Hi, the robotics club needs a rover for open days and school fairs. I want the planetary kind: six driven wheels on a rocker-bogie suspension, so visitors can watch it crawl over things. We need just one. The students will build it in our teaching workshop, which has only plain machines, and they must be able to take it apart and make a spare between two fairs.

It has to go between tables and into a car boot, so keep it within 750 mm long and 650 mm wide without the flag, and under 6 kg so that one student can carry it. I'd like 130 mm clear under the body. All six wheels should stay on the ground with 50 mm blocks under any of them. It should climb those blocks and a 20 degree ramp, turn on the spot, and never go faster than 0.5 m/s, because there are children about. It's for dry halls only. Visitors will lean on it, so reckon with 100 N for a moment on the tail or on the camera mount.

Our charger takes 11.1 V packs. Allow 40 W for driving and half an hour on a charge. The students program an ST Nucleo-64 board (82.5 x 70 mm, two 2 x 19 headers at 2.54 mm pitch), and it should sit where people can see it. The rover is driven from a phone. It carries our cased action camera, which has two 3 mm fingers and an M5 screw; the mount should take 0.5 kg in case we try something else. Whoever minds it must be able to stop the motors by laying a hand on a switch from above, while the computer stays on. And put our flag on it, with its top at least a metre above the floor, so people can find us.

## Design

## What the hall asks of it

I size for 6 kg plus 0.5 kg of load, or 64 N.

- **Ramp:** 64 N × sin 20° = 22 N of pull.
- **Turn on the spot:** at a friction of 0.9, a wheel with a sixth of the weight grips with 64 / 6 × 0.9 = 9.6 N. Its motor must overcome that.
- **Hand on the tail:** the upper tail rod lies 226 mm behind the rocker axis, so 100 N turns the body with 22.6 N m. This is the worst case for the links and the bogies.
- **Energy:** 40 W for half an hour is 20 Wh.

## Legs that keep six wheels down

I choose 120 mm tyres, so that the edge of a 50 mm block lies below the axle. The bogie's axles are 272 mm apart, and its pivot is 391 mm behind the front axle.

- A 50 mm difference across a bogie tilts it by 10.6°. The rocker can lean 3.7° the other way, which makes 14.3° between them. The stops allow 35°.
- With opposite obstacles on the two sides, a rocker turns 7.4° against the body. Its stops allow 25°.

The bogies hang 26 mm outboard of the rockers, each on an axle held at one end. A fork round the bogie would hold the axle at both ends, but needs a second cheek outboard of it. The price is a load on two close bearings. With the hand on the tail, about 60 N rises through each pair of bogie wheels: 50 N from the hand and some 10 N from the body and rockers. The outer bearing sees 60 × 100 / 11.5 = 520 N, and a 6800 bears 840 N at rest.

The legs are 15 × 15 × 1 aluminium tubes, and the motor leads run inside. At the mouth of the rocker's socket the rear tube sees 60 N × 170 mm / 245 mm³ = 42 MPa. The wheel's overhang adds some 10 MPa in bending and 17 MPa in shear.

## Holding the body level

The body must keep the mean angle of the two rockers.

| Option | With 100 N on the tail | Verdict |
|---|---|---|
| Bevel gears in the body | 11.3 N m a side at 20 mm radius is 565 N on a tooth; a printed module 2 tooth, 10 wide, sees about 94 MPa | breaks, and fills the space for boards and battery |
| Bar across the nose, a link to a lever on each rocker | 22,600 / (2 × 34) = 332 N in each link | chosen |

The bar is aluminium, 5 thick and 26 wide in the middle. There it sees 332 × 113 / 556 mm³ = 67 MPa, which is too much for a print. Its upper 6900 bearing carries 664 × 21.5 / 17.5 = 816 N of the 1,270 N allowed. Held on one side only, the M3 screw at each end would see 332 × 4 / 1.34 mm³ = 990 MPa in bending without its nut's grip, and class 8.8 yields at 640. So a second cheek stands 8 mm under each end of the bar, and a shim on either side of the ball leaves the link room to tilt. Held at both ends, the screw sees at most 332 × 8 / 4 / 1.34 = 500 MPa. Of the two M3 screws that hold a cheek to the bar, the nearer takes 166 × 14.5 / 7 + 83 = 430 N, or 95 MPa in shear.

The links are in compression. Over 126 mm between balls, M3 studding would buckle at about 200 N, so I take push rods with a 4 mm shank, good for about 1.5 kN. Each lever is printed in one with its rocker block, so the torque crosses no joint between the two.

## Turning without steering

Steered corners need four more motors, each with a joint that carries a wheel. Skidding needs none. A motor gives 0.5 N m rated and 1.3 N m at its driver's 1.5 A limit, or 8.3 and 21.7 N at the tyre. It can therefore break the 9.6 N of grip, though turning runs it above its rating.

On the ramp, six motors give 50 N at rated torque against 22 N. At 12.6 V, a fresh charge, the wheels turn at 63 rpm, or 0.40 m/s.

The tyre's middle is 55 mm from the gearbox, too far out to leave to the gearbox's sleeve. A printed carrier on the gearbox's face holds a 6801 bearing 25.5 mm out, and a brass hub runs in it. The carrier floats by 0.3 mm each way until the hub has centred it; then its screws are tightened.

## A body on rods

A printed tub 380 mm long is more than a small printer takes, and a slip would scrap all of it. I use six 8 mm rods with printed pieces threaded onto them. The largest piece, the nose, is 198 mm wide. M3 screws go into the four solid rods; the two outer ones are tubes.

## Pivots that don't squeeze plastic

A bolt straight through a print loosens as the plastic creeps. Instead, hollow axles are pressed into the rocker and bogie supports, and an M6 bolt at 4 N m clamps washers, axle, inner rings and spacer. Dogs in notches stop rockers and bogies, so a bogie can't flip when the rover is lifted.

## Pieces and how they are made

For one rover, tooling is out of the question.

| Pieces | Material | Process | What it asks of the shape |
|---|---|---|---|
| Corners, nose, blocks, rocker ends, brackets, bearing carriers, hangers, tray, struts, bridge, mast foot, covers | PETG | filament printing | bearing and axle seats reamed 0.03 under size; slit sockets that take up play |
| Leg tubes | aluminium 6063-T6 | sawn | plain ends |
| Rods | aluminium 6061-T6 | sawn; the solid long rods and the cross rod tapped, the tail rods knurled | one diameter |
| Axles, spacers | aluminium 6061-T6 | turned | round about one axis |
| Differential bar | aluminium 6061-T6 | cut from sheet, black anodised | flat |
| Bar cheeks | aluminium 6061-T6 | milled, holes spotted through the bar, black anodised | a short bar with one notch |
| Wheel hubs | brass C360 | turned, milled | hexagon for the wheel |
| Boards | FR4 | etched, soldered | one layout for both drivers |
| Flag | fabric | cut, glued | sleeve round the mast |

Wheels, gear motors, bearings, push rods, rod ends, switches, relays and the glass-fibre mast are bought.

## Power, stop and leads

A three-cell 2.2 Ah pack holds 24.4 Wh. It feeds an 8 A slow fuse, the main switch and the main board, which carries the Nucleo face up in the open. The red stop switch faces up from the left shoulder of the camera bridge. It cuts only the motor supply, so the computer stays on. On a ramp the rover could then roll away, and rolling motors feed their own supply through the drivers. So each motor has a relay on its driver board that shorts it as soon as the coil is dead, and the coils are fed through a second pole of the stop switch. With 22 × 0.06 / 6 = 0.22 N m on a wheel and 1.8 N m at stall, a shorted motor turns at 60 × 0.22 / 1.8 = 7 rpm, or 0.05 m/s. Each motor has its own current limit and resettable fuse. A Bluetooth module on the mast talks to the phone.

The motor leads loop over each pivot and enter the body through 8 mm ports. Their plugs, 5.9 × 4.8, measure 7.6 across the corners and pass through.

## Building and servicing

1. Ream the seats; press in the bearings, with the spacers laid loose between them.
2. Join the tail corners, put in the long rods, and thread on the rest from the front, nose last.
3. Fit the main board, Nucleo and battery; the driver boards came in on the tray.
4. Build the wheel drives, draw the leads through the tubes, and clamp the tubes.
5. Hang the rockers and bogies, then fit links, bar, cheeks, wheels, camera and mast.

The battery slides forward and drops out below. A bogie comes off with one nut, once its motor leads are unplugged and drawn back; a rocker also needs the screw of its link taken out. A print in the middle of the frame comes off only after those ahead of it, which is the price of plain rods.

## Check against the brief

| Target | Result |
|---|---|
| 750 × 650 mm without the flag | met: 647 × 574; the flag flies about 120 mm ahead of the front tyres |
| Under 6 kg | expected to be met: the budget is 4 kg, but the pieces add up to about 4.6 kg; to be weighed |
| 130 mm under the body | met: 147 to the lowest screw heads |
| Six wheels down on 50 mm blocks | met: 14.3° of 35°, 7.4° of 25° |
| Climbing the blocks | to be tested |
| 20° ramp | pull is enough, 50 N against 22 N; grip to be tested |
| Turning on the spot | torque is enough, 1.3 N m against 0.58, but the motor fuses must change (see below); then to be tested on each floor |
| At most 0.5 m/s | met on the level: 0.40 on a fresh charge; there are no brakes but the relays, so rolling down a ramp is to be tested, both with the stop pressed (0.05 by calculation) and with the computer in reset, when the wheels now run free; before that, the 10 k resistors must be changed to hold the drivers' inputs high in reset, which brakes the motors |
| Half an hour at 40 W | not shown: 20 Wh for driving and 3.6 W × 0.5 h = 1.8 Wh for logic and relays leave a tenth of the nominal 24.4 Wh for converter loss, cut-off and ageing; a run-down must show whether a larger pack is needed |
| 100 N on tail or camera mount | bearings, bar, links and the M3 screws at the bar's ends hold by calculation; prints and these screws to be tested |
| 0.5 kg on the camera mount | bridge to be tested with the 100 N; grip of the tilt clamp to be tested |
| Stop from above, computer on | met on the level; missed on a 20° ramp, where it creeps on at 0.05 m/s by calculation until someone holds it, to be tested; this stays open until a holding brake is added or the club accepts the creep, which it has still to be asked |
| Top of the flag at 1 m | met: 1,220 mm |
| Nucleo in sight, 11.1 V pack, camera's fingers and screw | met: board uncovered, three cells, 3.2 mm gaps for the 3 mm fingers, 5.3 mm hole for the M5 screw |
| Driven from a phone | radio fitted, for Android phones only; an iPhone needs a Bluetooth LE module instead, and the club has yet to say which phone it uses; range to be tested |
| A spare made between two fairs | no tooling needed; time to be tested |

Weak spots:

- The bogie pivot is 143 mm high and 136 mm from each axle. Above a friction of 136 / 143 = 0.95, a bogie can rear to its stop in a turn or against a step. If the halls' floors grip that well, the bogie's legs must fall less steeply, which lowers the pivot and spreads the axles.
- A turn at 9.6 N a wheel takes 0.58 N m, or about 0.58 × 1.5 / 1.3 = 0.67 A a motor, and the fuses hold 0.65 A. A long turn on a grippy floor may trip one. Before release I must choose fuses that hold more than 0.67 A when warm and still trip at the driver's 1.5 A.
- The motor rings hang about 42 mm above the floor, so a 50 mm block must meet the tyres and not pass between them. That is unsettled: either the tyres grow by at least 16 mm in diameter, or the club agrees to lay blocks only in the wheels' way, which it has still to be asked.
- The electronics are open, for dry halls only.

Next:

1. Press the stop switch while the rover drives down a 20° ramp; this holds up the release.
2. Put 100 N on the tail; this holds it up too.

design.py (build123d, millimetres) builds the pieces and their assembly, and ends with product, the parts list, where each made piece names the folder of its shop programs. Its other words: bodies: what moves as one, the first standing still; joins: how the copies of a body hold; joints: a tree, each at 0 in the pose drawn; stops: copies that meet at the end of a range; loops: pins that close a linkage; rolls: how it runs on the floor; cables: drawn only; order: each copy with the way it comes from, and how far; show: about six seconds of the product at work; along: threaded on before the wire is fixed; carries: the load of its use; yearly: how many are made in a year; spec: the ratings, loads, sizes and flows of such a product; drives: what moves each axis; tools: tool points with their payload. Part 1 of 3:

FILE: design.py
import math
from collections import defaultdict
from functools import cache

from build123d import *


# ---- Wheels
TYRE_D, TYRE_W, TREAD, TREAD_PITCHES = 120, 62, 2.5, 22
SIDEWALL_RINGS = (44, 49)  # radii
RIM_D, RIM_LIP_D, RIM_WALL, SPOKES = 72, 77, 1.5, 6
WHEEL_OUT = 55  # gearbox face to the middle of the tyre
WHEEL_HEX, WHEEL_HEX_L, WHEEL_WEB = 12, 6, 4  # 12 mm model-car wheel hexagon with an M4 centre screw

# ---- Gear motor, 37 mm spur gearbox
GEARBOX_D, GEARBOX_L, CAN_D, CAN_L = 37, 24, 34.5, 30.8
SHAFT_OFF, SHAFT_D, SHAFT_FLAT, SHAFT_L, SHAFT_FLAT_L = 7, 6, 5.5, 21, 12  # 6 mm D shaft
GEARBOX_BOSS_D, GEARBOX_BOSS_H, GEARBOX_CIRCLE, GEARBOX_TAP = 12, 6, 31, 3  # six M3 holes
MOTOR_TAB_X, MOTOR_TAB_L, MOTOR_CAP_L = 11, 6, 17  # plus on the tag at +x turns the shaft clockwise, seen from its end
GEARBOX_FACE = 37  # outboard of the leg tube's middle

# ---- Wheel hub and its bearing carrier
HUB_BEARING = (12, 21, 5)  # 6801
CARRIER_L, CARRIER_D, CARRIER_ROOM_D, CARRIER_FLANGE = 28, 27, 17.5, 5.5
CARRIER_SCREWS = (30, 90, 150)  # three of the gearbox's six M3 holes
CARRIER_FLOAT, CARRIER_HOLE_D = 0.5, 3.6  # it floats until its screws are tight, so that the motor's shaft centres the bearing
CARRIER_WINDOW = (7, 13, 15)  # wide, long, its middle: shows the shaft's flat and both set screws
HUB_START, HUB_L, HUB_D, HUB_BORE_L, HUB_CORE_L = 7, 33, 14, 15.5, 16.5
HUB_JOURNAL, HUB_SHOULDER = HUB_BEARING[0] + 0.01, CARRIER_L - HUB_START
HUB_NECK_D, HUB_NECK_L = HUB_BEARING[0] - 0.2, HUB_SHOULDER - HUB_BEARING[2] - 0.5  # the bearing slips over the neck, and is tight on its own width only
HUB_HEX, HUB_HEX_L, HUB_NOSE = WHEEL_HEX - 0.1, 9, 1.2
HUB_SET_SCREWS, HUB_TAP_L, HUB_DRILL_L, HUB_CHAMFER = (5, 11), 10, 13, 0.5

# ---- Legs: square tubes in slit sockets
TUBE, TUBE_WALL, TUBE_R = 15, 1, 1
BOGIE_TUBE_L, ROCKER_TUBE_L = 108, 180
BLOCK, SOCKET_DEEP, SOCKET_PLAY, END_PLAY, SLIT, LEAD = 21, 23, 0.3, 0.1, 1, 0.5
RIDGE_W, RIDGE_TOP, RIDGE_BACK, RIDGE_SCREW_Y, RIDGE_SCREWS = 17, 18, 3.5, 14, (1, 9.5, 18)
HEAD_JAW = 5  # a slit lies this far under the screw heads, which leaves the threads two diameters of plastic
PILOT_D, CLEAR_D = 2.4, 3.4  # for 2.9 mm thread-forming screws and for M3
BLOCK_SEAT, END_SEAT = 27, 24  # from a pivot or a motor's middle to the end of its tube
HUB_BOX_W, HUB_BOX_H, WIRE_ROOM, WIRE_WINDOW = 27, 33, 11, (-13, -5)
BOGIE_FALL, REAR_FALL, FRONT_FALL = 31, 20, 42
BOGIE_OFFSET, REAR_OFFSET = 6, 7.5  # the tubes pass above their pivots
ROCKER_Y, BOGIE_Y = 138, 164
RING_D, RING_IN, RING_OUT, RING_PLAY, RING_SLIT = 43, -0.5, 21, 0.2, 2
RING_BACK = 1.5  # the ring is this much thicker opposite its slit, where it bends most
EAR_ANGLE, EAR_TOP, EAR_JAW, EAR_SCREW_R, EAR_SCREWS = 58, 28, 8, 24.5, (6.5, 16)
GUSSET_ANGLE, GUSSET_L = 72, 38
TONGUE_W, TONGUE_T = 8, 3.3  # clocks the bearing carrier
LOBE_D = 38

# ---- Pivots: two sealed bearings on a hollow axle. An M6 bolt, at 4 N m, clamps washers, axle, inner rings and spacer, and no plastic.
PIVOT_BEARING, BAR_BEARING = (10, 19, 5), (10, 22, 6)  # 6800 2RS and 6900 2RS, which bear 0.84 and 1.27 kN at rest
TIGHT = 0.03  # seats are reamed this much under size; nuts, spacers and shoulders shut every bearing in
PIVOT_RECESS = 4.5  # for the nut and its washer
BOGIE_STACK = BLOCK - PIVOT_RECESS  # a stack is the length over both bearings of a pivot
SEAT_LEDGE, SEAT_RELIEF = 1.5, 2  # each outer ring stops on a ledge
SPACER_D, SPACER_BORE, SPACER_GUIDE_D, SPACER_LEAD = 12.8, 10.1, 13.4, 0.3  # the print keeps a spacer within 0.3 of the axis
AXLE_D, AXLE_BORE, AXLE_NOSE, AXLE_SHORT = PIVOT_BEARING[0] - 0.02, 6.2, 0.8, 0.4  # its journal ends inside the outer bearing
AXLE_SPIGOT_D, AXLE_FLANGE = 14, (19, 1.1)  # it is pressed through the print, which lies between its flange and the head's washer
HEAD_WASHER, NUT_WASHER, BOGIE_GAP = (18, 6.4, 1.6), (12, 6.4, 3), 1.6  # the thick washer spans from the nut to the inner ring
ROCKER_BOLT_L, BOGIE_BOLT_L, BAR_BOLT_L = 90, 55, 45
ROCKER_SWING, BOGIE_SWING = 25, 35
DOG_R, DOG_ARC, DOG_L, DOG_PLAY = (10.5, 16.2), 90, 8, 0.4  # each pivot stops on a dog in a notch, good for 8 N m

END_FACE = BOGIE_Y - ROCKER_Y - BLOCK / 2 - BOGIE_GAP  # of the rocker's end piece, outboard of its tube's middle
BOGIE_ARM = BLOCK_SEAT + BOGIE_TUBE_L + END_SEAT
ROCKER_ARM = BLOCK_SEAT + ROCKER_TUBE_L + END_SEAT


def sin(degrees):
    return math.sin(math.radians(degrees))


def cos(degrees):
    return math.cos(math.radians(degrees))


# All six wheels stand on the floor, which gives the heights of the pivots and the front tube's offset.
BOGIE_Z = TYRE_D / 2 + BOGIE_ARM * sin(BOGIE_FALL) + (SHAFT_OFF - BOGIE_OFFSET) * cos(BOGIE_FALL)
ROCKER_Z = BOGIE_Z + ROCKER_ARM * sin(REAR_FALL) - REAR_OFFSET * cos(REAR_FALL)
FRONT_OFFSET = SHAFT_OFF + (TYRE_D / 2 - ROCKER_Z + ROCKER_ARM * sin(FRONT_FALL)) / cos(FRONT_FALL)
BOGIE_ARMS = ((-1, BOGIE_FALL, BOGIE_OFFSET), (1, BOGIE_FALL, BOGIE_OFFSET))  # backward or forward, fall, offset
ROCKER_ARMS = ((-1, REAR_FALL, REAR_OFFSET), (1, FRONT_FALL, FRONT_OFFSET))

# ---- Body. Its sizes count from the middle of the rocker axis: x forward, y to the left, z up.
BODY_PITCH = 4  # nose down, set by the links
ROD_D, ROD_HOLE_D, ROD_PRESS_D, ROD_LOBE = 8, 8.3, 7.94, 14  # the tail rods' ends are knurled, and pressed into holes reamed 5/16 inch
OUTER_ROD_BORE = 6
INNER_ROD, OUTER_ROD, LOW_ROD = (60, 26), (92, 13), (92, -52)  # y, z
INNER_SPAN, OUTER_SPAN, LOW_SPAN = (-195, 115), (-195, 105), (-176, 105)
INSIDE_Y, SIDE_Y, WALL_Y = INNER_ROD[0] - ROD_LOBE / 2, OUTER_ROD[0] + ROD_LOBE / 2, OUTER_ROD[0] - ROD_LOBE / 2
TOP_Z, UNDER_Z, KEEL_Z = INNER_ROD[1] + ROD_LOBE / 2, INNER_ROD[1] - ROD_LOBE / 2, LOW_ROD[1] - ROD_LOBE / 2
CREST_Y, EAVE_Z = 65, 19
TAIL_TIP_X, TAIL_TIP_Z, TAIL_TIP_Y, TAIL_CREASE_X, TAIL_HEEL_X, TAIL_WEB = -239, (10, 21), 67, -203, -179, 16
TAIL_INNER_X, TAIL_OUTER_X, TAIL_LOW_X, TAIL_NOTCH = -177, -180, -161, ((-187, 3), (-194, -10), (-193, -26), (-178, -45))
TAIL_RODS = ((-226, 15, 128), (-206, -14, 152))  # x, z, length
CROSS_DEEP = 11
PIVOT_SPAN, PIVOT_BOSS_Y, PIVOT_BOSS_D = (-37, 46), 68, (36, 22)
MID_ROD, MID_ROD_PIN, MID_LOBE = (-45, -41), WALL_Y + CROSS_DEEP / 2, 8
CROSS_ROD_L = 2 * (WALL_Y + CROSS_DEEP)
PORT_X, PORT_Y, PORT_D = (-25, 36), 76, 8
NOSE_SPAN, NOSE_OUTER_X, NOSE_LOW_X, NOSE_RIB_X, NOSE_CHIN = (97, 125), 91, 82, 108, (104, -44)
COVER_SPAN, COVER_SKIRT_Z = (-150, -76), 3
COVER_X = sum(COVER_SPAN) / 2
HANGER_X, HANGER_T, HANGER_BAR = (-154, -55), 8, (3, 10)
STRUT_X, STRUT_W, STRUT_ARM_W, STRUT_SCREW_Y, STRUT_PAD = -100, 16, 8, 40, 5
STRUT_KNUCKLE_AT, STRUT_KNUCKLE_D = (60, -44), 13
BRIDGE_SPAN, BRIDGE_DECK = (55, 80), 8
FOOT_X, FOOT_W = -44, 11
INNER_PINS = {"tail": [-186], "cover": [COVER_X], "mast": [FOOT_X], "pivot": [-12, 22], "bridge": [68], "nose": [102, 110]}  # M3 screws into the rods
LOW_PINS = {"tail": [-169], "strut": [STRUT_X], "pivot": [0], "nose": [95]}

# ---- Differential
LEVER_R, LEVER_GAP, LEVER_T, LEVER_HUB_D, LEVER_TIP_D = 34, 2, 7, 36, 14
LEVER_L = ROCKER_Y - BLOCK / 2 - SIDE_Y - LEVER_GAP
LEVER_MOUTH_D, LEVER_MOUTH_L = 22, 7  # the rocker's inner bearing lies this deep in the lever's hub, under the link
ROCKER_STACK = BOGIE_STACK + LEVER_L - LEVER_MOUTH_L
BALL_D, BALL_W, BALL_WASHER, ROD_END_L, ROD_END_TAP = 7.94, 6, (12, 3.2, 1), 21, 10  # M3 rod ends
BALL_SHIM = (6, 3, 1)  # one on either side of the ball gives the eye room to tilt between the bar and its cheek
FORK_SLOT, FORK_CHEEK, FORK_BOSS_D, FORK_PLAY, FORK_HOLE_D = 10, 4, (9, 6), 0.3, 3.1  # the ball stands between two cheeks, on a screw in double shear
LINK_Y = SIDE_Y + LEVER_GAP + LEVER_T + FORK_SLOT / 2
LINK_ROD_L, LINK_ROD_D, LINK_THREAD_L = 100, 4, 14
BAR_X, BAR_T, BAR_W, BAR_TIP_D, BAR_BOSS_D = 126, 5, 26, 12, 30  # 100 N on the tail puts 330 N on each end of the bar
BAR_Z, BAR_HOLES = LEVER_R + BALL_W / 2 + BALL_SHIM[2], (6.1, 3.1)  # its underside; the holes for its bolt and for the balls' screws
BAR_STACK = 23.5
CHEEK_GAP, CHEEK_T, CHEEK_STEP, CHEEK_SCREWS = BALL_W + 2 * BALL_SHIM[2], 3, (-22, -7), (-18, -11)  # a second cheek under each end of the bar; its step and screws count from the ball, toward the bar's middle

# ---- Electrics
PCB_T = 1.6
MAIN_BOARD, MAIN_BOARD_AT, MAIN_HOLE_Y = (117, 96), (-100, 0, 14), 44
MAIN_HOLES = [(x - MAIN_BOARD_AT[0], s * MAIN_HOLE_Y) for x in HANGER_X for s in (-1, 1)]
# Pluggable terminals: pitch, width and height of the header, its pins from the board's rear edge, the pole that has a coding key. No plug fits a header of another kind.
TERMINAL_KINDS = {"Terminal": (5.08, 12.1, 8.6, 10, 1), "Battery terminal": (5.08, 12.1, 8.6, 10, -1), "Stop terminal": (7.62, 15.2, 8.6, 10, 0), "Spare terminal": (3.81, 9, 7.3, 8, 0)}
TERMINAL_ROW = {"right": ("Terminal", -33), "stop": ("Stop terminal", -18.2), "battery": ("Battery terminal", -3.4), "left": ("Terminal", 9.9), "spare": ("Spare terminal", 21.7)}
NUCLEO, NUCLEO_X = (82.5, 70), 12  # ST Nucleo-64; its middle on the main board
MORPHO_Y, MORPHO_PINS, MORPHO_X, PIN_PITCH, SOCKET_H, HEADER_H = 30.48, 19, -15.35, 2.54, 8.5, 2.5  # ST morpho headers
SIGNAL_PLUG_X, SIGNAL_PLUG_Y = {"right": 7, "left": 24}, 42.5  # JST XH sockets on the main board
TRAY_Z, TRAY_T, TRAY_FRONT, TRAY_W, TRAY_TONGUE, TRAY_SCREW_Y = -34, 3, -71, 112, -42, 44  # its tongue lies on the middle cross rod
TRAY_RIBS, TRAY_RIB, TRAY_FLARE = 36, (2, 8), (10, 3)  # ribs apart; thick, high; their front ends open out by 3 over 10
TRAY_WINDOWS = (((-112, 0), (62, 22)), ((-123, 40), (30, 20)), ((-123, -40), (30, 20)))  # middle, size: air for the pack and the drivers
DRIVER_BOARD, DRIVER_AT, DRIVER_RISE = (74, 31), (-110, 40.2), 6
DRIVER_HOLES = [(s * 33, t * 11.5) for s in (-1, 1) for t in (-1, 1)]
# Keyed side-entry sockets, JST VH, PH and XH: poles, pitch, wide, high, deep, pins from the mouth, how far the plug stands out
PLUG_KINDS = {"Supply": (2, 3.96, 7.9, 8.5, 15.4, 13.4, 5), "Motor": (2, 2, 5.9, 4.8, 7.6, 6.25, 2.5), "Control": (4, 2.5, 12.4, 6.1, 11.5, 9.2, 3)}
PLUG_WALL, PLUG_NOSE, PLUG_KEY, SUPPLY_POST_HOLE = 0.6, 4.5, 1.5, 1.7
DRIVER_SOCKETS = (("Supply", -23.5), ("Motor", -11.5), ("Motor", 0), ("Motor", 11.5), ("Control", 23))  # along the outer edge, reached between side cover and low rod
RELAY, RELAY_Y = (7.4, 15, 8.2), -6.5  # one stands behind each motor socket
BATTERY, BATTERY_X, STRAP_X, STRAP_W = (105, 34, 24), -97, -60, 16  # the cells of a 3S 2200 mAh pack
BATTERY_HEAD = (10, 32, 22)  # its protection board, under the wrap at the lead end
# Rocker switches: rim (long, wide, thick), cut-out, thinnest and thickest panel, depth of the body, tilt to either side, tabs (wide, long, apart, a row for each pole)
MAIN_SWITCH = ((21, 15, 2), (19.2, 13), (0.8, 2.5), 12.5, 10, (4.8, 7.5, 7, (0,)))
STOP_SWITCH = ((31, 25, 2.2), (28.5, 22), (0.8, 3), 17, 8, (6.3, 9, 10, (-5.5, 5.5)))
SWITCH_AT, PANEL_T = (34, -7), 1.5  # the main switch, in the rear hanger
STOP_SPAN, STOP_DOWN = (BRIDGE_SPAN[0], 90), 15.3  # the stop switch faces up from the camera bridge's left shoulder, this far down its slope
STOP_CATCH = (30, 11)  # room for its catches, under the panel
XT60_AT, XT60, FUSE_AT, FUSE_D = (-36, -4), (15.6, 8.2), (36, -6), 12  # XT60 plug and 5 x 20 fuse holder

# ---- Camera
CAMERA_HINGE, FINGER_D, FINGER_T, FINGER_GAP = (66, 52), 15, 3, 3.2  # action-camera mount: 3 mm fingers, M5 screw
CASE, CASE_AT, CASE_WALL, DOOR_T = (32, 72, 56), (-5, 0, 41), 3, 7  # its middle from the hinge
LENS_AT, LENS_FRAME, LENS_SCREW_R = (-15, 47), 36, 15.5
CASE_BUTTON_Y, LATCH_Y = 23, (-28, 15)
CAMERA_TILT = (-103, 73)

# ---- Mast
MAST_D, MAST_HOLE_D, MAST_L, MAST_RAKE, MAST_AT = 6, 6.1, 955, 1.4, (-45, 64, 52)  # its lower end
KNUCKLE_D, KNUCKLE_W, KNUCKLE_JAW, KNUCKLE_AT, KNUCKLE_SCREW = 25, 13, 4, (-3, 11), -8.5  # from the mast's lower end
PENNANT, PENNANT_SWING, CLOTH_T, SLEEVE_WRAP, SLEEVE_R = (315, 222), 6, 0.5, 330, 3.05
RADIO, RADIO_Z, TAPE_Z, TAPE_W, TAPE_T = (16, 3, 38), 530, 494, 15, 0.4  # along the mast
TWIST_FROM, TWIST_PITCH, TWIST_TURNS = 145, 33, 10  # the radio's leads round the mast

LOW, HIGH = (Align.CENTER, Align.CENTER, Align.MIN), (Align.CENTER, Align.CENTER, Align.MAX)


def facing(origin, way, x_dir=None):
    """A place whose z axis points that way."""
    return Plane(origin=origin, z_dir=way, x_dir=x_dir).location


def flip(place, toward=-1):
    """The mirror image of a place in the YZ plane, if toward is -1."""
    if toward > 0:
        return place
    plane = Plane(place)
    origin, y, z = (Vector(-v.X, v.Y, v.Z) for v in (plane.origin, plane.y_dir, plane.z_dir))
    return facing(origin, z, y.cross(z))


def arm(toward, fall, offset, along):
    """A place on a leg tube's middle line, in the frame of its block: x forward, y up, z outboard."""
    return Rot(0, 0, -toward * fall) * Pos(toward * along, offset, 0)


@cache
def bore(d, deep, through=False):
    """A hole from z = 0 downward, with a lead-in at each open end."""
    r = d / 2
    foot = [(r, LEAD - deep), (r + LEAD, -deep)] if through else [(r, -deep)]
    with BuildPart() as hole:
        with BuildSketch(Plane.XZ):
            Polygon((0, 0), (0, -deep), *foot[::-1], (r, -LEAD), (r + LEAD, 0), align=None)
        revolve(axis=Axis.Z)
    return hole.part


def sector(inner, outer, arc, high):
    """A piece of a ring, centred on -y, from z = 0 to z = high."""
    with BuildPart() as part:
        with BuildSketch(Plane.XZ.rotated((0, 0, 270 - arc / 2))):
            with Locations(((inner + outer) / 2, high / 2)):
                Rectangle(outer - inner, abs(high))
        revolve(axis=Axis.Z, revolution_arc=arc)
    return part.part


def stop_dog():
    """Reaches across a pivot's gap into the notch."""
    return sector(*DOG_R, DOG_ARC, DOG_L)


def stop_notch(swing, gap):
    """The room in which a dog swings, sunk below z = 0."""
    return sector(DOG_R[0] - DOG_PLAY, LOBE_D / 2 + 1, DOG_ARC + 2 * swing, gap - DOG_L - DOG_PLAY)


@cache
def bearing_seats(kind, stack):
    """The two seats of a pivot and the spacer's guide between them. The bearings end at z = 0 and z = -stack; the nut's recess lies above."""
    _, d, wide = kind
    with BuildPart() as room:
        Cylinder(SPACER_GUIDE_D / 2, stack, align=HIGH)
        for mouth, deep in ((Pos(0, 0, PIVOT_RECESS), wide + PIVOT_RECESS), (facing((0, 0, -stack), (0, 0, -1)), wide)):
            with Locations(mouth):
                add(bore(d - TIGHT, deep))
                Cylinder(d / 2 - SEAT_LEDGE, deep + SEAT_RELIEF, align=HIGH)
    return room.part


NUT_SEAT = Pos(0, 0, BLOCK / 2 - PIVOT_RECESS)  # where the outer bearing of a rocker or bogie block ends


# ======== Legs ========

@cache
def socket_ridge():
    """The ridge over a tube socket. The tube ends at x = 0 and leaves toward +x."""
    with BuildPart() as ridge:
        with BuildSketch():
            Polygon((-RIDGE_BACK, 0), (SOCKET_DEEP, 0), (SOCKET_DEEP, RIDGE_TOP - 1), (SOCKET_DEEP - 1, RIDGE_TOP), (-RIDGE_BACK + 2, RIDGE_TOP), (-RIDGE_BACK, RIDGE_TOP - 2), align=None)
        extrude(amount=RIDGE_W / 2, both=True)
    return ridge.part


@cache
def socket_room(slit_back):
    """What a socket takes out: the tube's room with its lead-in, the slit, and three screw holes across it."""
    size = TUBE + SOCKET_PLAY
    with BuildPart() as room:
        with BuildSketch(Plane.YZ.offset(-END_PLAY)):
            Rectangle(size, size)
        extrude(amount=SOCKET_DEEP + END_PLAY)
        with BuildSketch(Plane.YZ.offset(SOCKET_DEEP - LEAD)):
            Rectangle(size, size)
        extrude(amount=LEAD, taper=-45)
        with Locations((-slit_back, 0, RIDGE_W / 2 - HEAD_JAW)):
            Box(slit_back + SOCKET_DEEP, RIDGE_TOP + 1, SLIT, align=(Align.MIN, Align.MIN, Align.MAX))
        with Locations(*[(x, RIDGE_SCREW_Y, RIDGE_W / 2) for x in RIDGE_SCREWS]):
            Cylinder(CLEAR_D / 2, HEAD_JAW + SLIT / 2, align=HIGH)
            Cylinder(PILOT_D / 2, RIDGE_W, align=HIGH)
    return room.part


@cache
def wire_window():
    """The way from the end of a tube up through the top of its block."""
    back, front = WIRE_WINDOW
    with BuildPart() as way:
        with BuildSketch():
            Polygon((0, -WIRE_ROOM / 2), (0, WIRE_ROOM / 2), (front, WIRE_ROOM / 2), (front, BLOCK), (back, BLOCK), (back, -WIRE_ROOM / 2), align=None)
        extrude(amount=WIRE_ROOM / 2, both=True)
    return way.part


def turned(part, toward):
    return part if toward > 0 else part.mirror(Plane.YZ)


def knee(arms):
    """A block with two tube sockets."""
    mouth, belly = BLOCK_SEAT + SOCKET_DEEP, -HUB_BOX_H / 2
    with BuildPart() as block:
        with BuildSketch() as outline:
            Rectangle(HUB_BOX_W, HUB_BOX_H)
            for toward, fall, offset in arms:
                with Locations(arm(toward, fall, offset, (mouth + 2) / 2)):
                    Rectangle(mouth - 2, BLOCK)
                reach = toward * (offset - BLOCK / 2 - belly * cos(fall)) / sin(fall)
                Polygon(*[(0, belly), (reach, belly), (0, 8)][::toward], align=None)
            fillet(outline.vertices().group_by(Axis.Y)[-1], 2)
            fillet([v for v in outline.vertices() if math.hypot(v.X, v.Y) > mouth - 0.1 and v.Y < belly], 1.5)
        extrude(amount=BLOCK / 2, both=True)
        for toward, fall, offset in arms:
            with Locations(arm(toward, fall, offset, BLOCK_SEAT)):
                add(turned(socket_ridge(), toward))
                add(turned(socket_room(-WIRE_WINDOW[1] + 1), toward), mode=Mode.SUBTRACT)
                add(turned(wire_window(), toward), mode=Mode.SUBTRACT)
    return block.part


@cache
def make_bogie_block():
    with BuildPart() as block:
        add(knee(BOGIE_ARMS))
        add(NUT_SEAT * bearing_seats(PIVOT_BEARING, BOGIE_STACK), mode=Mode.SUBTRACT)
        with Locations(facing((0, 0, -BLOCK / 2), (0, 0, -1), (-1, 0, 0))):
            add(stop_dog())
    return block.part


def lever():
    """The differential's lever: a fork on a hub. Its inner face lies at z = 0 beside the body, and the hub reaches out to the rocker block."""
    boss = (FORK_SLOT - BALL_W - FORK_PLAY) / 2
    with BuildPart() as fork:
        with BuildSketch() as outline:
            Polygon((LEVER_HUB_D / 2 - 1, 4), (LEVER_TIP_D / 2, LEVER_R + 7), (-LEVER_TIP_D / 2, LEVER_R + 7), (1 - LEVER_HUB_D / 2, 4), align=None)
            fillet(outline.vertices().group_by(Axis.Y)[-1], 3)
        extrude(amount=LEVER_T + FORK_SLOT + FORK_CHEEK)
        with Locations((0, LEVER_R, LEVER_T)):
            Box(LEVER_HUB_D, 2 * LEVER_R, FORK_SLOT, align=LOW, mode=Mode.SUBTRACT)
        Cylinder(LEVER_HUB_D / 2, LEVER_L, align=LOW)
        with Locations((0, LEVER_R, LEVER_T), facing((0, LEVER_R, LEVER_T + FORK_SLOT), (0, 0, -1))):
            Cone(FORK_BOSS_D[0] / 2, FORK_BOSS_D[1] / 2, boss, align=LOW)
        with Locations((0, LEVER_R, 0)):
            Cylinder(FORK_HOLE_D / 2, LEVER_L, align=LOW, mode=Mode.SUBTRACT)
        with Locations(facing((0, 0, 0), (0, 0, -1), (-1, 0, 0))):
            add(bore(LEVER_MOUTH_D, LEVER_MOUTH_L), mode=Mode.SUBTRACT)
            add(stop_notch(ROCKER_SWING, LEVER_GAP), mode=Mode.SUBTRACT)
    return fork.part


LEVER = Location((0, 0, -BLOCK / 2 - LEVER_L), (0, 0, -BODY_PITCH))  # on the right rocker block


@cache
def make_rocker_block_right():
    """Printed in one with its lever, so that no joint carries the body's pitch."""
    with BuildPart() as block:
        add(knee(ROCKER_ARMS))
        add(LEVER * lever())
        add(NUT_SEAT * bearing_seats(PIVOT_BEARING, ROCKER_STACK), mode=Mode.SUBTRACT)
    return block.part


@cache
def make_rocker_block_left():
    return mirror(make_rocker_block_right(), Plane.YZ)


@cache
def make_rocker_end_right():
    """Ends the rocker's rear tube, which leaves along +x, and carries the bogie's axle."""
    half = WIRE_ROOM / 2
    with BuildPart() as end:
        with Locations((0, 0, -BLOCK / 2)):
            Cylinder(LOBE_D / 2, BLOCK / 2 + END_FACE, align=LOW)
        chamfer(end.edges().filter_by(GeomType.CIRCLE), 1)
        Box(END_SEAT + SOCKET_DEEP, BLOCK, BLOCK, align=(Align.MIN, Align.CENTER, Align.CENTER))
        with Locations((END_SEAT, 0, 0)):
            add(socket_ridge())
            add(socket_room(RIDGE_BACK + 1), mode=Mode.SUBTRACT)
        with BuildSketch():  # the motor leads pass over the axle into the tube
            Polygon((END_SEAT, -half), (END_SEAT, half), (17, half + 1), (10, 13), (10, LOBE_D / 2), (-2, LOBE_D / 2), (-2, 9.5), (4, 9.5), (9.5, 4), (14, -half), align=None)
        extrude(amount=half, both=True, mode=Mode.SUBTRACT)
        with Locations((0, 0, END_FACE)):
            add(bore(AXLE_SPIGOT_D - TIGHT, BLOCK / 2 + END_FACE, True), mode=Mode.SUBTRACT)
        with Locations(Location((0, 0, END_FACE), (0, 0, -REAR_FALL))):
            add(stop_notch(BOGIE_SWING, BOGIE_GAP), mode=Mode.SUBTRACT)
    return end.part


@cache
def make_rocker_end_left():
    return mirror(make_rocker_end_right(), Plane.YZ)


EAR = Rot(0, 0, EAR_ANGLE)  # x runs out along the slit of the motor ring
EAR_SCREW_PLACES = [EAR * facing((EAR_SCREW_R, EAR_JAW, z), (0, 1, 0)) for z in EAR_SCREWS]
PORT_S = END_SEAT - 2.5  # where the motor leads enter the bracket


@cache
def make_motor_bracket_a():
    """A split ring round the motor at the origin; the tube leaves along +x, the wheel lies toward +z."""
    step = GEARBOX_FACE - GEARBOX_L
    with BuildPart() as bracket:
        with Locations(EAR * Pos(-RING_BACK / 2, 0, RING_IN)):
            Cylinder((RING_D + RING_BACK) / 2, RING_OUT - RING_IN, align=LOW)
        with Locations((END_SEAT + SOCKET_DEEP, 0, 0)):
            Box(END_SEAT + SOCKET_DEEP - CAN_D / 2 + 1.5, BLOCK, BLOCK, align=(Align.MAX, Align.CENTER, Align.CENTER))
        with BuildSketch(Plane.XY.offset(RING_IN)):  # a gusset under the socket takes the overhung wheel
            Polygon((0, 0), (RING_D / 2 * cos(GUSSET_ANGLE), -RING_D / 2 * sin(GUSSET_ANGLE)), (GUSSET_L, -BLOCK / 2), (GUSSET_L, 0), align=None)
        extrude(amount=BLOCK / 2 - RING_IN)
        with Locations(EAR * Pos(0, 0, RING_OUT)):
            Box(EAR_TOP, 2 * EAR_JAW, RING_OUT - RING_IN, align=(Align.MIN, Align.CENTER, Align.MAX))
        with Locations((END_SEAT, 0, 0)):
            add(socket_ridge())
            add(socket_room(RIDGE_BACK + 1), mode=Mode.SUBTRACT)
        with Locations((0, -(GEARBOX_D + RING_PLAY) / 2, step)):  # tongue
            Box(TONGUE_W, TONGUE_T, GEARBOX_L + CARRIER_FLANGE - LEAD, align=(Align.CENTER, Align.MAX, Align.MIN))
        chamfer(bracket.edges().group_by(Axis.Z)[-1], LEAD)
        Cylinder((CAN_D + RING_PLAY) / 2, 2 * RING_OUT, mode=Mode.SUBTRACT)
        with Locations((0, 0, RING_OUT)):  # the gearbox stops on this step
            add(bore(GEARBOX_D + RING_PLAY, RING_OUT - step), mode=Mode.SUBTRACT)
        with Locations(EAR * Pos(0, EAR_JAW - HEAD_JAW, 0)):
            Box(EAR_TOP + 1, RING_SLIT, 3 * RING_OUT, align=(Align.MIN, Align.MAX, Align.CENTER), mode=Mode.SUBTRACT)
        with Locations(*EAR_SCREW_PLACES):
            Cylinder(CLEAR_D / 2, HEAD_JAW + SLIT, align=HIGH, mode=Mode.SUBTRACT)
            Cylinder(PILOT_D / 2, 2 * EAR_JAW + 1, align=HIGH, mode=Mode.SUBTRACT)
        with Locations((PORT_S, 0, WIRE_ROOM / 2)):  # the motor leads enter from the inner face
            Box(2 * (END_SEAT - PORT_S), WIRE_ROOM - 3, BLOCK, align=HIGH, mode=Mode.SUBTRACT)
    return bracket.part


@cache
def make_motor_bracket_b():
    return mirror(make_motor_bracket_a(), Plane.YZ)


def square_tube(length):
    with BuildPart() as tube:
        with BuildSketch(Plane.YZ):
            RectangleRounded(TUBE, TUBE, TUBE_R)
            Rectangle(TUBE - 2 * TUBE_WALL, TUBE - 2 * TUBE_WALL, mode=Mode.SUBTRACT)
        extrude(amount=length / 2, both=True)
    return tube.part


@cache
def make_bogie_tube():
    return square_tube(BOGIE_TUBE_L)


@cache
def make_rocker_tube():
    return square_tube(ROCKER_TUBE_L)


CARRIER_HOLES = [(GEARBOX_CIRCLE / 2 * cos(a), SHAFT_OFF + GEARBOX_CIRCLE / 2 * sin(a)) for a in CARRIER_SCREWS]


@cache
def make_bearing_carrier():
    """Stands on the gearbox's face and holds the wheel bearing."""
    wide, long, middle = CARRIER_WINDOW
    with BuildPart() as carrier:
        with BuildSketch():
            with Locations((0, SHAFT_OFF)):
                Circle(GEARBOX_D / 2 + 0.5)
            Circle(CARRIER_D / 2 + 2)
        extrude(amount=CARRIER_FLANGE)
        Cylinder(CARRIER_D / 2, CARRIER_L, align=LOW)
        chamfer(carrier.edges().group_by(Axis.Z)[-1], LEAD)
        with Locations(facing((0, 0, 0), (0, 0, -1))):
            add(bore(GEARBOX_BOSS_D + 2 * CARRIER_FLOAT, CARRIER_L), mode=Mode.SUBTRACT)
        with Locations((0, 0, GEARBOX_BOSS_H - 1)):
            Cylinder(CARRIER_ROOM_D / 2, CARRIER_L, align=LOW, mode=Mode.SUBTRACT)
        with Locations((0, 0, CARRIER_L)):
            add(bore(HUB_BEARING[1] - TIGHT, HUB_BEARING[2]), mode=Mode.SUBTRACT)
        with Locations(*CARRIER_HOLES):
            Cylinder(CARRIER_HOLE_D / 2, CARRIER_FLANGE, align=LOW, mode=Mode.SUBTRACT)
        with Locations((0, SHAFT_OFF - (GEARBOX_D + RING_PLAY) / 2 + CARRIER_FLOAT, 0)):  # notch for the bracket's tongue
            Box(TONGUE_W + 2 * CARRIER_FLOAT, 2 * TONGUE_T, CARRIER_FLANGE, align=(Align.CENTER, Align.MAX, Align.MIN), mode=Mode.SUBTRACT)
        with BuildSketch(Plane.XZ):
            with Locations((0, middle)):
                SlotOverall(long, wide, rotation=90)
        extrude(amount=CARRIER_D, mode=Mode.SUBTRACT)
    return carrier.part


@cache
def make_wheel_hub():
    """From the motor's D shaft to the wheel's 12 mm hexagon."""
    r, journal, neck, c = HUB_D / 2, HUB_JOURNAL / 2, HUB_NECK_D / 2, HUB_CHAMFER
    with BuildPart() as hub:
        with BuildSketch(Plane.XZ):
            Polygon((0, 0), (neck - c, 0), (neck, c), (neck, HUB_NECK_L), (journal, HUB_NECK_L + c), (journal, HUB_SHOULDER), (r, HUB_SHOULDER),
                    (r, HUB_L - HUB_NOSE), (r - HUB_NOSE, HUB_L), (0, HUB_L), align=None)
        revolve(axis=Axis.Z)
        with BuildSketch(Plane.XY.offset(HUB_L)):
            Circle(HUB_D)
            RegularPolygon(HUB_HEX / 2, 6, major_radius=False, mode=Mode.SUBTRACT)
        extrude(amount=-HUB_HEX_L, mode=Mode.SUBTRACT)
        with Locations(facing((0, 0, 0), (0, 0, -1))):
            add(bore(SHAFT_D, HUB_BORE_L), mode=Mode.SUBTRACT)
            Cylinder(SHAFT_D / 2 - 0.1, HUB_CORE_L, align=HIGH, mode=Mode.SUBTRACT)
        with Locations((0, 0, HUB_L)):  # M4
            Cylinder(2, HUB_TAP_L, align=HIGH, mode=Mode.SUBTRACT)
            Cylinder(1.65, HUB_DRILL_L, align=HIGH, mode=Mode.SUBTRACT)
        with Locations(*[facing((0, 0, z), (0, -1, 0)) for z in HUB_SET_SCREWS]):  # M3
            Cylinder(1.5, HUB_D, align=LOW, mode=Mode.SUBTRACT)
    return hub.part


def sleeve(d, hole, length):
    with BuildPart() as part:
        Cylinder(d / 2, length, align=LOW)
        Cylinder(hole / 2, length, align=LOW, mode=Mode.SUBTRACT)
    return part.part


def spacer(kind, stack):
    """Between the inner rings of a pivot; it is faced to the length between the two ledges, so that the bolt doesn't load the balls."""
    with BuildPart() as part:
        add(sleeve(SPACER_D, SPACER_BORE, stack - 2 * kind[2]))
        chamfer(part.edges().filter_by(GeomType.CIRCLE).group_by(SortBy.RADIUS)[0], SPACER_LEAD)
    return part.part


@cache
def make_pivot_spacer():
    return spacer(PIVOT_BEARING, BOGIE_STACK)


@cache
def make_rocker_spacer():
    return spacer(PIVOT_BEARING, ROCKER_STACK)


@cache
def make_bar_spacer():
    return spacer(BAR_BEARING, BAR_STACK)


# Lengths of the spigot, from the flange's back to the first bearing, and of the stack
AXLES = {"rocker": (SIDE_Y - PIVOT_BOSS_Y, LEVER_GAP + LEVER_MOUTH_L, ROCKER_STACK), "bogie": (BLOCK / 2 + END_FACE, BOGIE_GAP, BOGIE_STACK), "bar": (0, BAR_Z - TOP_Z, BAR_STACK)}


def axle(spigot, neck, stack):
    """A hollow axle: its spigot lies below z = 0, its flange, neck and journal above."""
    with BuildPart() as part:
        Cylinder(AXLE_FLANGE[0] / 2, AXLE_FLANGE[1], align=LOW)
        Cylinder(SPACER_D / 2, neck, align=LOW)
        Cylinder(AXLE_D / 2, neck + stack - AXLE_SHORT, align=LOW)
        chamfer(part.edges().group_by(Axis.Z)[-1], AXLE_NOSE)
        if spigot:
            Cylinder(AXLE_SPIGOT_D / 2, spigot, align=HIGH)
            chamfer(part.edges().group_by(Axis.Z)[0], LEAD)
        Cylinder(AXLE_BORE / 2, 2 * (spigot + neck + stack), mode=Mode.SUBTRACT)
    return part.part


@cache
def make_rocker_axle():
    return axle(*AXLES["rocker"])


@cache
def make_bogie_axle():
    return axle(*AXLES["bogie"])


@cache
def make_bar_axle():
    return axle(*AXLES["bar"])


# ======== Differential ========

BAR_FLANK = ((BAR_TIP_D / 2, -LINK_Y), (BAR_W / 2, -BAR_W / 2), (BAR_W / 2, BAR_W / 2), (BAR_TIP_D / 2, LINK_Y))


@cache
def make_differential_bar():
    """Black anodised aluminium: a print of this width would break when a hand leans on the tail."""
    with BuildPart() as bar:
        with BuildSketch():
            with BuildLine():
                Polyline(*BAR_FLANK)
                ThreePointArc(BAR_FLANK[-1], (0, LINK_Y + BAR_TIP_D / 2), (-BAR_TIP_D / 2, LINK_Y))
                Polyline(*[(-x, -y) for x, y in BAR_FLANK])
                ThreePointArc((-BAR_TIP_D / 2, -LINK_Y), (0, -LINK_Y - BAR_TIP_D / 2), BAR_FLANK[0])
            make_face()
            Circle(BAR_HOLES[0] / 2, mode=Mode.SUBTRACT)
            with Locations(*[(0, s * (LINK_Y + y)) for s in (-1, 1) for y in (0, *CHEEK_SCREWS)]):
                Circle(BAR_HOLES[1] / 2, mode=Mode.SUBTRACT)
        extrude(amount=BAR_T)
    return bar.part


@cache
def make_bar_cheek():
    """Holds the lower end of a ball's screw, which stands on the z axis. The bar's underside lies at z = 0, its middle toward -y."""
    back, front = CHEEK_STEP
    high = CHEEK_GAP + CHEEK_T
    with BuildPart() as cheek:
        with Locations((0, back, 0)):
            Box(BAR_TIP_D, BAR_TIP_D / 2 - back, high, align=(Align.CENTER, Align.MIN, Align.MAX))
        fillet(cheek.edges().filter_by(Axis.Z).group_by(Axis.Y)[-1], 3)
        with Locations((0, front, 0)):  # room for the rod end
            Box(2 * BAR_TIP_D, 2 * BAR_TIP_D, CHEEK_GAP, align=(Align.CENTER, Align.MIN, Align.MAX), mode=Mode.SUBTRACT)
        Cylinder(BAR_HOLES[1] / 2, high, align=HIGH, mode=Mode.SUBTRACT)
        with Locations(*[(0, y, 0) for y in CHEEK_SCREWS]):  # M3
            Cylinder(1.5, high, align=HIGH, mode=Mode.SUBTRACT)
    return cheek.part

# ======== Body ========

def rod(span, taps=(), hollow=0):
    """A round rod or tube along x, with M3 cross holes."""
    with BuildPart() as part:
        with BuildSketch(Plane.YZ.offset(span[0])):
            Circle(ROD_D / 2)
        extrude(amount=span[1] - span[0])
        chamfer(part.edges().filter_by(GeomType.CIRCLE), LEAD)
        if hollow:
            with BuildSketch(Plane.YZ.offset(span[0])):
                Circle(hollow / 2)
            extrude(amount=span[1] - span[0], mode=Mode.SUBTRACT)
        for x in taps:
            with Locations((x, 0, 0)):
                Cylinder(1.5, ROD_D + 1, mode=Mode.SUBTRACT)
    return part.part


RODS = {
    "inner_rod": (INNER_SPAN, sum(INNER_PINS.values(), [])),
    "outer_rod": (OUTER_SPAN, (), OUTER_ROD_BORE),
    "low_rod": (LOW_SPAN, sum(LOW_PINS.values(), [])),
    "tail_rod_upper": ((-TAIL_RODS[0][2] / 2, TAIL_RODS[0][2] / 2), ()),
    "tail_rod_lower": ((-TAIL_RODS[1][2] / 2, TAIL_RODS[1][2] / 2), ()),
    "cross_rod": ((-CROSS_ROD_L / 2, CROSS_ROD_L / 2), (-MID_ROD_PIN, MID_ROD_PIN)),
}


@cache
def make_inner_rod():
    return rod(*RODS["inner_rod"])


@cache
def make_outer_rod():
    return rod(*RODS["outer_rod"])


@cache
def make_low_rod():
    return rod(*RODS["low_rod"])


@cache
def make_tail_rod_upper():
    return rod(*RODS["tail_rod_upper"])


@cache
def make_tail_rod_lower():
    return rod(*RODS["tail_rod_lower"])


@cache
def make_cross_rod():
    return rod(*RODS["cross_rod"])


def shoulder(down_to):
    """The body's section on the left: it slopes from the inner rod to the outer one, and runs down the side."""
    with BuildSketch() as section:
        Polygon((INSIDE_Y, UNDER_Z), (INSIDE_Y + ROD_LOBE, UNDER_Z), (WALL_Y, OUTER_ROD[1] - 2), (WALL_Y, down_to), (SIDE_Y, down_to), (SIDE_Y, EAVE_Z), (CREST_Y, TOP_Z), (INSIDE_Y, TOP_Z), align=None)
        fillet(section.vertices(), 1.5)
    return section.sketch


def rod_socket(axis, mouth, floor, through=False):
    """The hole for a long rod, from x = mouth to x = floor."""
    return facing((mouth, *axis), (mouth - floor, 0, 0)) * bore(ROD_HOLE_D, abs(mouth - floor), through)


def cross_socket(x, z, length, d=ROD_PRESS_D):
    """The blind hole on the left for a cross rod."""
    return facing((x, length / 2 - CROSS_DEEP, z), (0, -1, 0)) * bore(d, CROSS_DEEP)


def pin_holes(axis, *stations):
    """The ways for M3 screws from below into a rod."""
    return [Pos(x, *axis) * Solid.make_cylinder(CLEAR_D / 2, ROD_LOBE / 2 + 1, Plane((0, 0, 0), z_dir=(0, 0, -1))) for x in stations]


def rod_pins(station):
    return pin_holes(INNER_ROD, *INNER_PINS[station]) + pin_holes(LOW_ROD, *LOW_PINS[station])


@cache
def make_tail_corner_left():
    """Three arms run from the rods to a point; a web joins the outer two."""
    low, high = TAIL_TIP_Z
    tip, crease, heel = Vector(TAIL_TIP_X, TAIL_TIP_Y, high), Vector(TAIL_CREASE_X, SIDE_Y, high), Vector(TAIL_HEEL_X, SIDE_Y, KEEL_Z)
    facet = Plane(tip, z_dir=(crease - tip).cross(heel - tip))
    with BuildPart() as inside:
        with Locations((TAIL_CREASE_X, WALL_Y, 0)):
            Box(200, 100, 200, align=(Align.CENTER, Align.MAX, Align.CENTER))
        split(bisect_by=Plane(tip - Vector(0, TAIL_WEB, 0), z_dir=facet.z_dir), keep=Keep.BOTTOM)
    with BuildPart() as corner:
        with BuildSketch(Plane.XZ.offset(-SIDE_Y)) as web:
            Polygon((TAIL_TIP_X, low), (TAIL_HEEL_X, KEEL_Z), (TAIL_LOW_X, KEEL_Z), (TAIL_LOW_X, KEEL_Z + ROD_LOBE), *TAIL_NOTCH[::-1], (TAIL_OUTER_X, TAIL_NOTCH[0][1] + 1), (TAIL_OUTER_X, high), (TAIL_TIP_X, high), align=None)
            fillet([v for v in web.vertices() if (round(v.X), round(v.Y)) in TAIL_NOTCH[1:]], 10)
        extrude(amount=SIDE_Y - INSIDE_Y)
        add(inside.part, mode=Mode.SUBTRACT)
        chamfer(max((e for e in corner.edges() if e.center().Y < WALL_Y and e.center().Z < 0), key=lambda e: e.length), 2)  # blunts the web's lower edge
        with BuildSketch(Plane.XZ.offset(-INSIDE_Y)):
            Polygon((TAIL_TIP_X, low), (TAIL_TIP_X + 12, low - 3), (INNER_SPAN[0] - 3, UNDER_Z), (TAIL_INNER_X, UNDER_Z), (TAIL_INNER_X, TOP_Z + 1), (INNER_SPAN[0] - 1, TOP_Z + 1), (TAIL_TIP_X, high), align=None)
        extrude(amount=-ROD_LOBE)
        crotch = corner.edges().sort_by_distance((TAIL_RODS[0][0] + 7, TAIL_TIP_Y, high - 5))[0]
        fillet(crotch, 1.5)
        x, z, length = TAIL_RODS[1]
        with Locations(facing((x, length / 2 - CROSS_DEEP, z), (0, 1, 0))):
            Cone(ROD_LOBE / 2 - 1, ROD_LOBE / 2 + 2, 2 * CROSS_DEEP, align=LOW)
        split(bisect_by=facet, keep=Keep.BOTTOM)
        chamfer([e for e in corner.faces().filter_by(facet).sort_by(SortBy.AREA)[-1].edges() if SIDE_Y - 5 < e.center().Y < SIDE_Y - 0.01], 1.5)  # blunts the notch's rim
        add([rod_socket(INNER_ROD, TAIL_INNER_X, INNER_SPAN[0]), rod_socket(OUTER_ROD, TAIL_OUTER_X, OUTER_SPAN[0]), rod_socket(LOW_ROD, TAIL_LOW_X, LOW_SPAN[0])], mode=Mode.SUBTRACT)
        add([cross_socket(*r) for r in TAIL_RODS], mode=Mode.SUBTRACT)
        add(rod_pins("tail"), mode=Mode.SUBTRACT)
    return corner.part


@cache
def make_tail_corner_right():
    return mirror(make_tail_corner_left(), Plane.XZ)


@cache
def make_pivot_block_left():
    """Slides on the three rods of a side and holds the rocker's axle."""
    back, front = PIVOT_SPAN
    lobe = MID_ROD[0] - MID_LOBE
    with BuildPart() as block:
        extrude(Plane.YZ.offset(back) * shoulder(KEEL_Z), amount=front - back)
        with BuildSketch(Plane.XZ.offset(-WALL_Y)) as ear:
            Polygon((lobe, KEEL_Z), (back + 2, KEEL_Z), (back + 2, MID_ROD[1] + MID_LOBE), (lobe, MID_ROD[1] + MID_LOBE), align=None)
            fillet(ear.vertices().group_by(Axis.X)[0].sort_by(Axis.Y)[-1], 5)
        extrude(amount=-ROD_LOBE)
        with Locations(facing((0, WALL_Y, 0), (0, -1, 0))):
            Cone(PIVOT_BOSS_D[0] / 2, PIVOT_BOSS_D[1] / 2, WALL_Y - PIVOT_BOSS_Y, align=LOW)
        add([rod_socket(INNER_ROD, front, back, True), rod_socket(OUTER_ROD, front, back, True), rod_socket(LOW_ROD, front, lobe, True), cross_socket(*MID_ROD, CROSS_ROD_L, ROD_HOLE_D)], mode=Mode.SUBTRACT)
        with Locations(facing((lobe, MID_ROD_PIN, MID_ROD[1]), (1, 0, 0))):
            Cylinder(CLEAR_D / 2, MID_LOBE, align=LOW, mode=Mode.SUBTRACT)
        add(rod_pins("pivot"), mode=Mode.SUBTRACT)
        with Locations(facing((0, SIDE_Y, 0), (0, 1, 0), (-1, 0, 0))):
            add(bore(AXLE_SPIGOT_D - TIGHT, SIDE_Y - PIVOT_BOSS_Y, True), mode=Mode.SUBTRACT)
            add(stop_dog())
        with Locations(*[(x, PORT_Y, OUTER_ROD[1] - 5) for x in PORT_X]):  # the motor leads come in here
            Cylinder(PORT_D / 2, TOP_Z, align=LOW, mode=Mode.SUBTRACT)
    return block.part


@cache
def make_pivot_block_right():
    return mirror(make_pivot_block_left(), Plane.XZ)


BAR_PIVOT = facing((BAR_X, 0, TOP_Z - BAR_STACK), (0, 0, -1))  # where the bar's lower bearing ends


@cache
def make_nose():
    """Two corners on the rods' front ends, and the beam between them that holds the bar's bearings."""
    back, front = NOSE_SPAN
    eye, foot = OUTER_ROD[1] - ROD_LOBE / 2, TOP_Z - BAR_STACK - PIVOT_RECESS
    with BuildPart() as nose:
        extrude(Plane.YZ.offset(back) * shoulder(KEEL_Z), amount=front - back)
        with BuildSketch(Plane.XZ.offset(-WALL_Y)):
            Polygon((NOSE_OUTER_X, eye), (back + 2, eye - 8), (back + 2, EAVE_Z), (NOSE_OUTER_X, EAVE_Z), align=None)
            Polygon((NOSE_LOW_X, KEEL_Z), (back + 2, KEEL_Z), (back + 2, KEEL_Z + 26), (NOSE_LOW_X + 8, KEEL_Z + ROD_LOBE), (NOSE_LOW_X, KEEL_Z + ROD_LOBE), align=None)
        extrude(amount=-ROD_LOBE)
        with BuildSketch(Plane.XZ.offset(-WALL_Y)):  # the chin, and a notch in the front edge
            Polygon((NOSE_CHIN[0] + 4, KEEL_Z), (front, KEEL_Z), (front, NOSE_CHIN[1]), align=None)
            with Locations((front, -8)):
                SlotOverall(18, 6)
        extrude(amount=-ROD_LOBE, mode=Mode.SUBTRACT)
        add([rod_socket(INNER_ROD, back, INNER_SPAN[1]), rod_socket(OUTER_ROD, NOSE_OUTER_X, OUTER_SPAN[1]), rod_socket(LOW_ROD, NOSE_LOW_X, LOW_SPAN[1])], mode=Mode.SUBTRACT)
        add(rod_pins("nose"), mode=Mode.SUBTRACT)
        mirror(about=Plane.XZ)
        with Locations(((back + front) / 2, 0, TOP_Z)):
            Box(front - back, 2 * INSIDE_Y + 6, TOP_Z - UNDER_Z, align=HIGH)
        with BuildSketch(Plane.YZ.offset(NOSE_RIB_X)):  # a rib under the beam's front half
            Polygon((-INSIDE_Y, UNDER_Z), (-BAR_BOSS_D / 2 + 2, foot), (BAR_BOSS_D / 2 - 2, foot), (INSIDE_Y, UNDER_Z), align=None)
        extrude(amount=front - NOSE_RIB_X)
        with Locations((BAR_X, 0, foot)):
            Cylinder(BAR_BOSS_D / 2, TOP_Z - foot, align=LOW)
        add(BAR_PIVOT * bearing_seats(BAR_BEARING, BAR_STACK), mode=Mode.SUBTRACT)
    return nose.part


@cache
def make_side_cover():
    """Slides on the two upper rods of a side, beside the main board."""
    half = (COVER_SPAN[1] - COVER_SPAN[0]) / 2
    with BuildPart() as cover:
        extrude(Plane.YZ * shoulder(COVER_SKIRT_Z), amount=half, both=True)
        add([rod_socket(INNER_ROD, half, -half, True), rod_socket(OUTER_ROD, half, -half, True), *pin_holes(INNER_ROD, 0)], mode=Mode.SUBTRACT)
    return cover.part


def hanger():
    """Hangs on the two inner rods and carries one end of the main board."""
    (y, z), (low, high), r = INNER_ROD, HANGER_BAR, ROD_LOBE / 2
    with BuildPart() as part:
        with BuildSketch(Plane.YZ):
            Polygon((0, low), (y - 4, low), (y + r, z - 12), (y + r, z), (y - r, z), (y - r, high), (0, high), align=None)
            with Locations(INNER_ROD):
                Circle(r)
            with Locations((MAIN_HOLE_Y, low)):
                Rectangle(HANGER_T - 0.6, MAIN_BOARD_AT[2] - low, align=(Align.CENTER, Align.MIN))
            mirror(about=Plane.YZ)
        extrude(amount=HANGER_T / 2, both=True)
        add([rod_socket((s * y, z), HANGER_T / 2, -HANGER_T / 2, True) for s in (-1, 1)], mode=Mode.SUBTRACT)
        with Locations(*[(0, s * MAIN_HOLE_Y, MAIN_BOARD_AT[2]) for s in (-1, 1)]):
            Cylinder(PILOT_D / 2, 9.5, align=HIGH, mode=Mode.SUBTRACT)
    return part.part

@cache
def make_switch_hanger():
    """The rear hanger: it reaches down to the tray, and is the main switch's panel."""
    (y, z), cut = SWITCH_AT, MAIN_SWITCH[1]
    with BuildPart() as part:
        add(hanger())
        with BuildSketch(Plane.YZ):
            with Locations((0, TRAY_Z)):
                Rectangle(TRAY_W, HANGER_BAR[0] - TRAY_Z, align=(Align.CENTER, Align.MIN))
            with Locations((0, TRAY_Z + 9)):  # way for the leads
                Rectangle(2 * y - 30, HANGER_BAR[0] - TRAY_Z - 9, align=(Align.CENTER, Align.MIN), mode=Mode.SUBTRACT)
        extrude(amount=HANGER_T / 2, both=True)
        with BuildSketch(Plane.YZ.offset(PANEL_T - HANGER_T / 2)):
            with Locations(SWITCH_AT):
                Rectangle(cut[0] + 5, cut[1] + 3)
        extrude(amount=HANGER_T, mode=Mode.SUBTRACT)
        with Locations((0, y, z)):
            Box(HANGER_T, *cut, mode=Mode.SUBTRACT)
        with Locations(*[(0, s * TRAY_SCREW_Y, TRAY_Z) for s in (-1, 1)]):
            Cylinder(PILOT_D / 2, 11, align=LOW, mode=Mode.SUBTRACT)
    return part.part


@cache
def make_plug_hanger():
    """The front hanger, with tabs for the battery plug and the fuse holder."""
    with BuildPart() as part:
        add(hanger())
        with BuildSketch(Plane.YZ):
            with Locations(XT60_AT):
                RectangleRounded(XT60[0] + 6, XT60[1] + 8, 2)
            with Locations((XT60_AT[0], XT60_AT[1] + 0.2)):  # the plug lies on the window's floor; epoxy fills the rest
                Rectangle(XT60[0] + 0.4, XT60[1] + 0.4, mode=Mode.SUBTRACT)
        extrude(amount=HANGER_T / 2, both=True)
        with BuildSketch(Plane.YZ.offset(HANGER_T / 2)):
            with Locations(FUSE_AT):
                RectangleRounded(FUSE_D + 8, FUSE_D + 10, 3)
                Circle(FUSE_D / 2 + 0.15, mode=Mode.SUBTRACT)
        extrude(amount=-3)
    return part.part


DRIVER_PLACES = {s: Location((DRIVER_AT[0], s * DRIVER_AT[1], TRAY_Z + DRIVER_RISE), (0, 0, 90 - 90 * s)) for s in (-1, 1)}


@cache
def make_tray():
    """Carries the battery between two ribs, and a driver board on each side."""
    back, y, (thick, high), (flare, out) = HANGER_X[0] - HANGER_T / 2, TRAY_RIBS / 2, TRAY_RIB, TRAY_FLARE
    rib = [(DRIVER_AT[0] - DRIVER_BOARD[0] / 2, y), (TRAY_FRONT - flare, y), (TRAY_FRONT, y + out)]
    with BuildPart() as tray:
        with BuildSketch(Plane.XY.offset(TRAY_Z)) as floor:
            with Locations((back, 0)):
                Rectangle(TRAY_FRONT - back, TRAY_W, align=(Align.MIN, Align.CENTER))
                Rectangle(TRAY_TONGUE - back, BATTERY[1], align=(Align.MIN, Align.CENTER))
            for middle, size in TRAY_WINDOWS:
                with Locations(middle):
                    Rectangle(*size, mode=Mode.SUBTRACT)
            fillet(floor.vertices(), 3)
        extrude(amount=-TRAY_T)
        with BuildSketch(Plane.XY.offset(TRAY_Z)):
            Polygon(*rib, *[(x, side + thick) for x, side in rib[::-1]], align=None)
            mirror(about=Plane.XZ)
        extrude(amount=high, dir=(0, 0, 1))
        with Locations(*[(place * Pos(*hole)).position for place in DRIVER_PLACES.values() for hole in DRIVER_HOLES]):
            Cylinder(3.4, DRIVER_RISE, align=HIGH)
            Cylinder(PILOT_D / 2, DRIVER_RISE + TRAY_T, align=HIGH, mode=Mode.SUBTRACT)
        with Locations(*[(STRUT_X, s * STRUT_SCREW_Y, TRAY_Z + DRIVER_RISE - 1) for s in (-1, 1)]):
            Cylinder(3.4, DRIVER_RISE - 1, align=HIGH)
            Cylinder(PILOT_D / 2, DRIVER_RISE + TRAY_T, align=HIGH, mode=Mode.SUBTRACT)
        with Locations(*[(HANGER_X[0], s * TRAY_SCREW_Y, TRAY_Z) for s in (-1, 1)]):
            Cylinder(CLEAR_D / 2, TRAY_T, align=HIGH, mode=Mode.SUBTRACT)
    return tray.part


@cache
def make_tray_strut():
    """Reaches in from a low rod and holds up the tray."""
    (y, z), r, pad = LOW_ROD, ROD_LOBE / 2, TRAY_Z - TRAY_T
    with BuildPart() as strut:
        with BuildSketch(Plane.YZ) as eye:
            Polygon((y - 26, z), (y - r, z - r), (y + r, z - r), (y + r, z + r), (y - 26, z + r), align=None)
            fillet(eye.vertices().group_by(Axis.X)[-1], 3)
        extrude(amount=STRUT_W / 2, both=True)
        with BuildSketch(Plane.YZ):
            Polygon((STRUT_SCREW_Y - 5, pad - STRUT_PAD), (STRUT_SCREW_Y + 5, pad - STRUT_PAD), (y - 24, z), (y - 24, z + r), (STRUT_SCREW_Y + 11, pad), (STRUT_SCREW_Y - 5, pad), align=None)
        extrude(amount=STRUT_ARM_W / 2, both=True)
        with BuildSketch(Plane.YZ):  # the knuckle where the arm turns up
            with Locations(STRUT_KNUCKLE_AT):
                Circle(STRUT_KNUCKLE_D / 2)
        extrude(amount=STRUT_W / 2, both=True)
        add([rod_socket(LOW_ROD, STRUT_W / 2, -STRUT_W / 2, True), *pin_holes(LOW_ROD, 0)], mode=Mode.SUBTRACT)
        with Locations((0, STRUT_SCREW_Y, pad)):
            Cylinder(CLEAR_D / 2, STRUT_PAD, align=HIGH, mode=Mode.SUBTRACT)
    return strut.part


FINGER_PITCH = FINGER_T + FINGER_GAP
MOUNT_HALF = FINGER_PITCH + FINGER_T / 2
SLOPE = math.degrees(math.atan2(TOP_Z - EAVE_Z, SIDE_Y - CREST_Y))
STOP_SEAT = Location((sum(STOP_SPAN) / 2, CREST_Y, TOP_Z), (-SLOPE, 0, 0)) * Pos(0, STOP_DOWN, 0)


def bridge_shoulder(back, front):
    """The bridge's left end, on its two rods."""
    with BuildPart() as end:
        extrude(Plane.YZ.offset(back) * shoulder(OUTER_ROD[1] - ROD_LOBE / 2), amount=front - back)
        add([rod_socket(INNER_ROD, front, back, True), rod_socket(OUTER_ROD, front, back, True), *pin_holes(INNER_ROD, *INNER_PINS["bridge"])], mode=Mode.SUBTRACT)
    return end.part
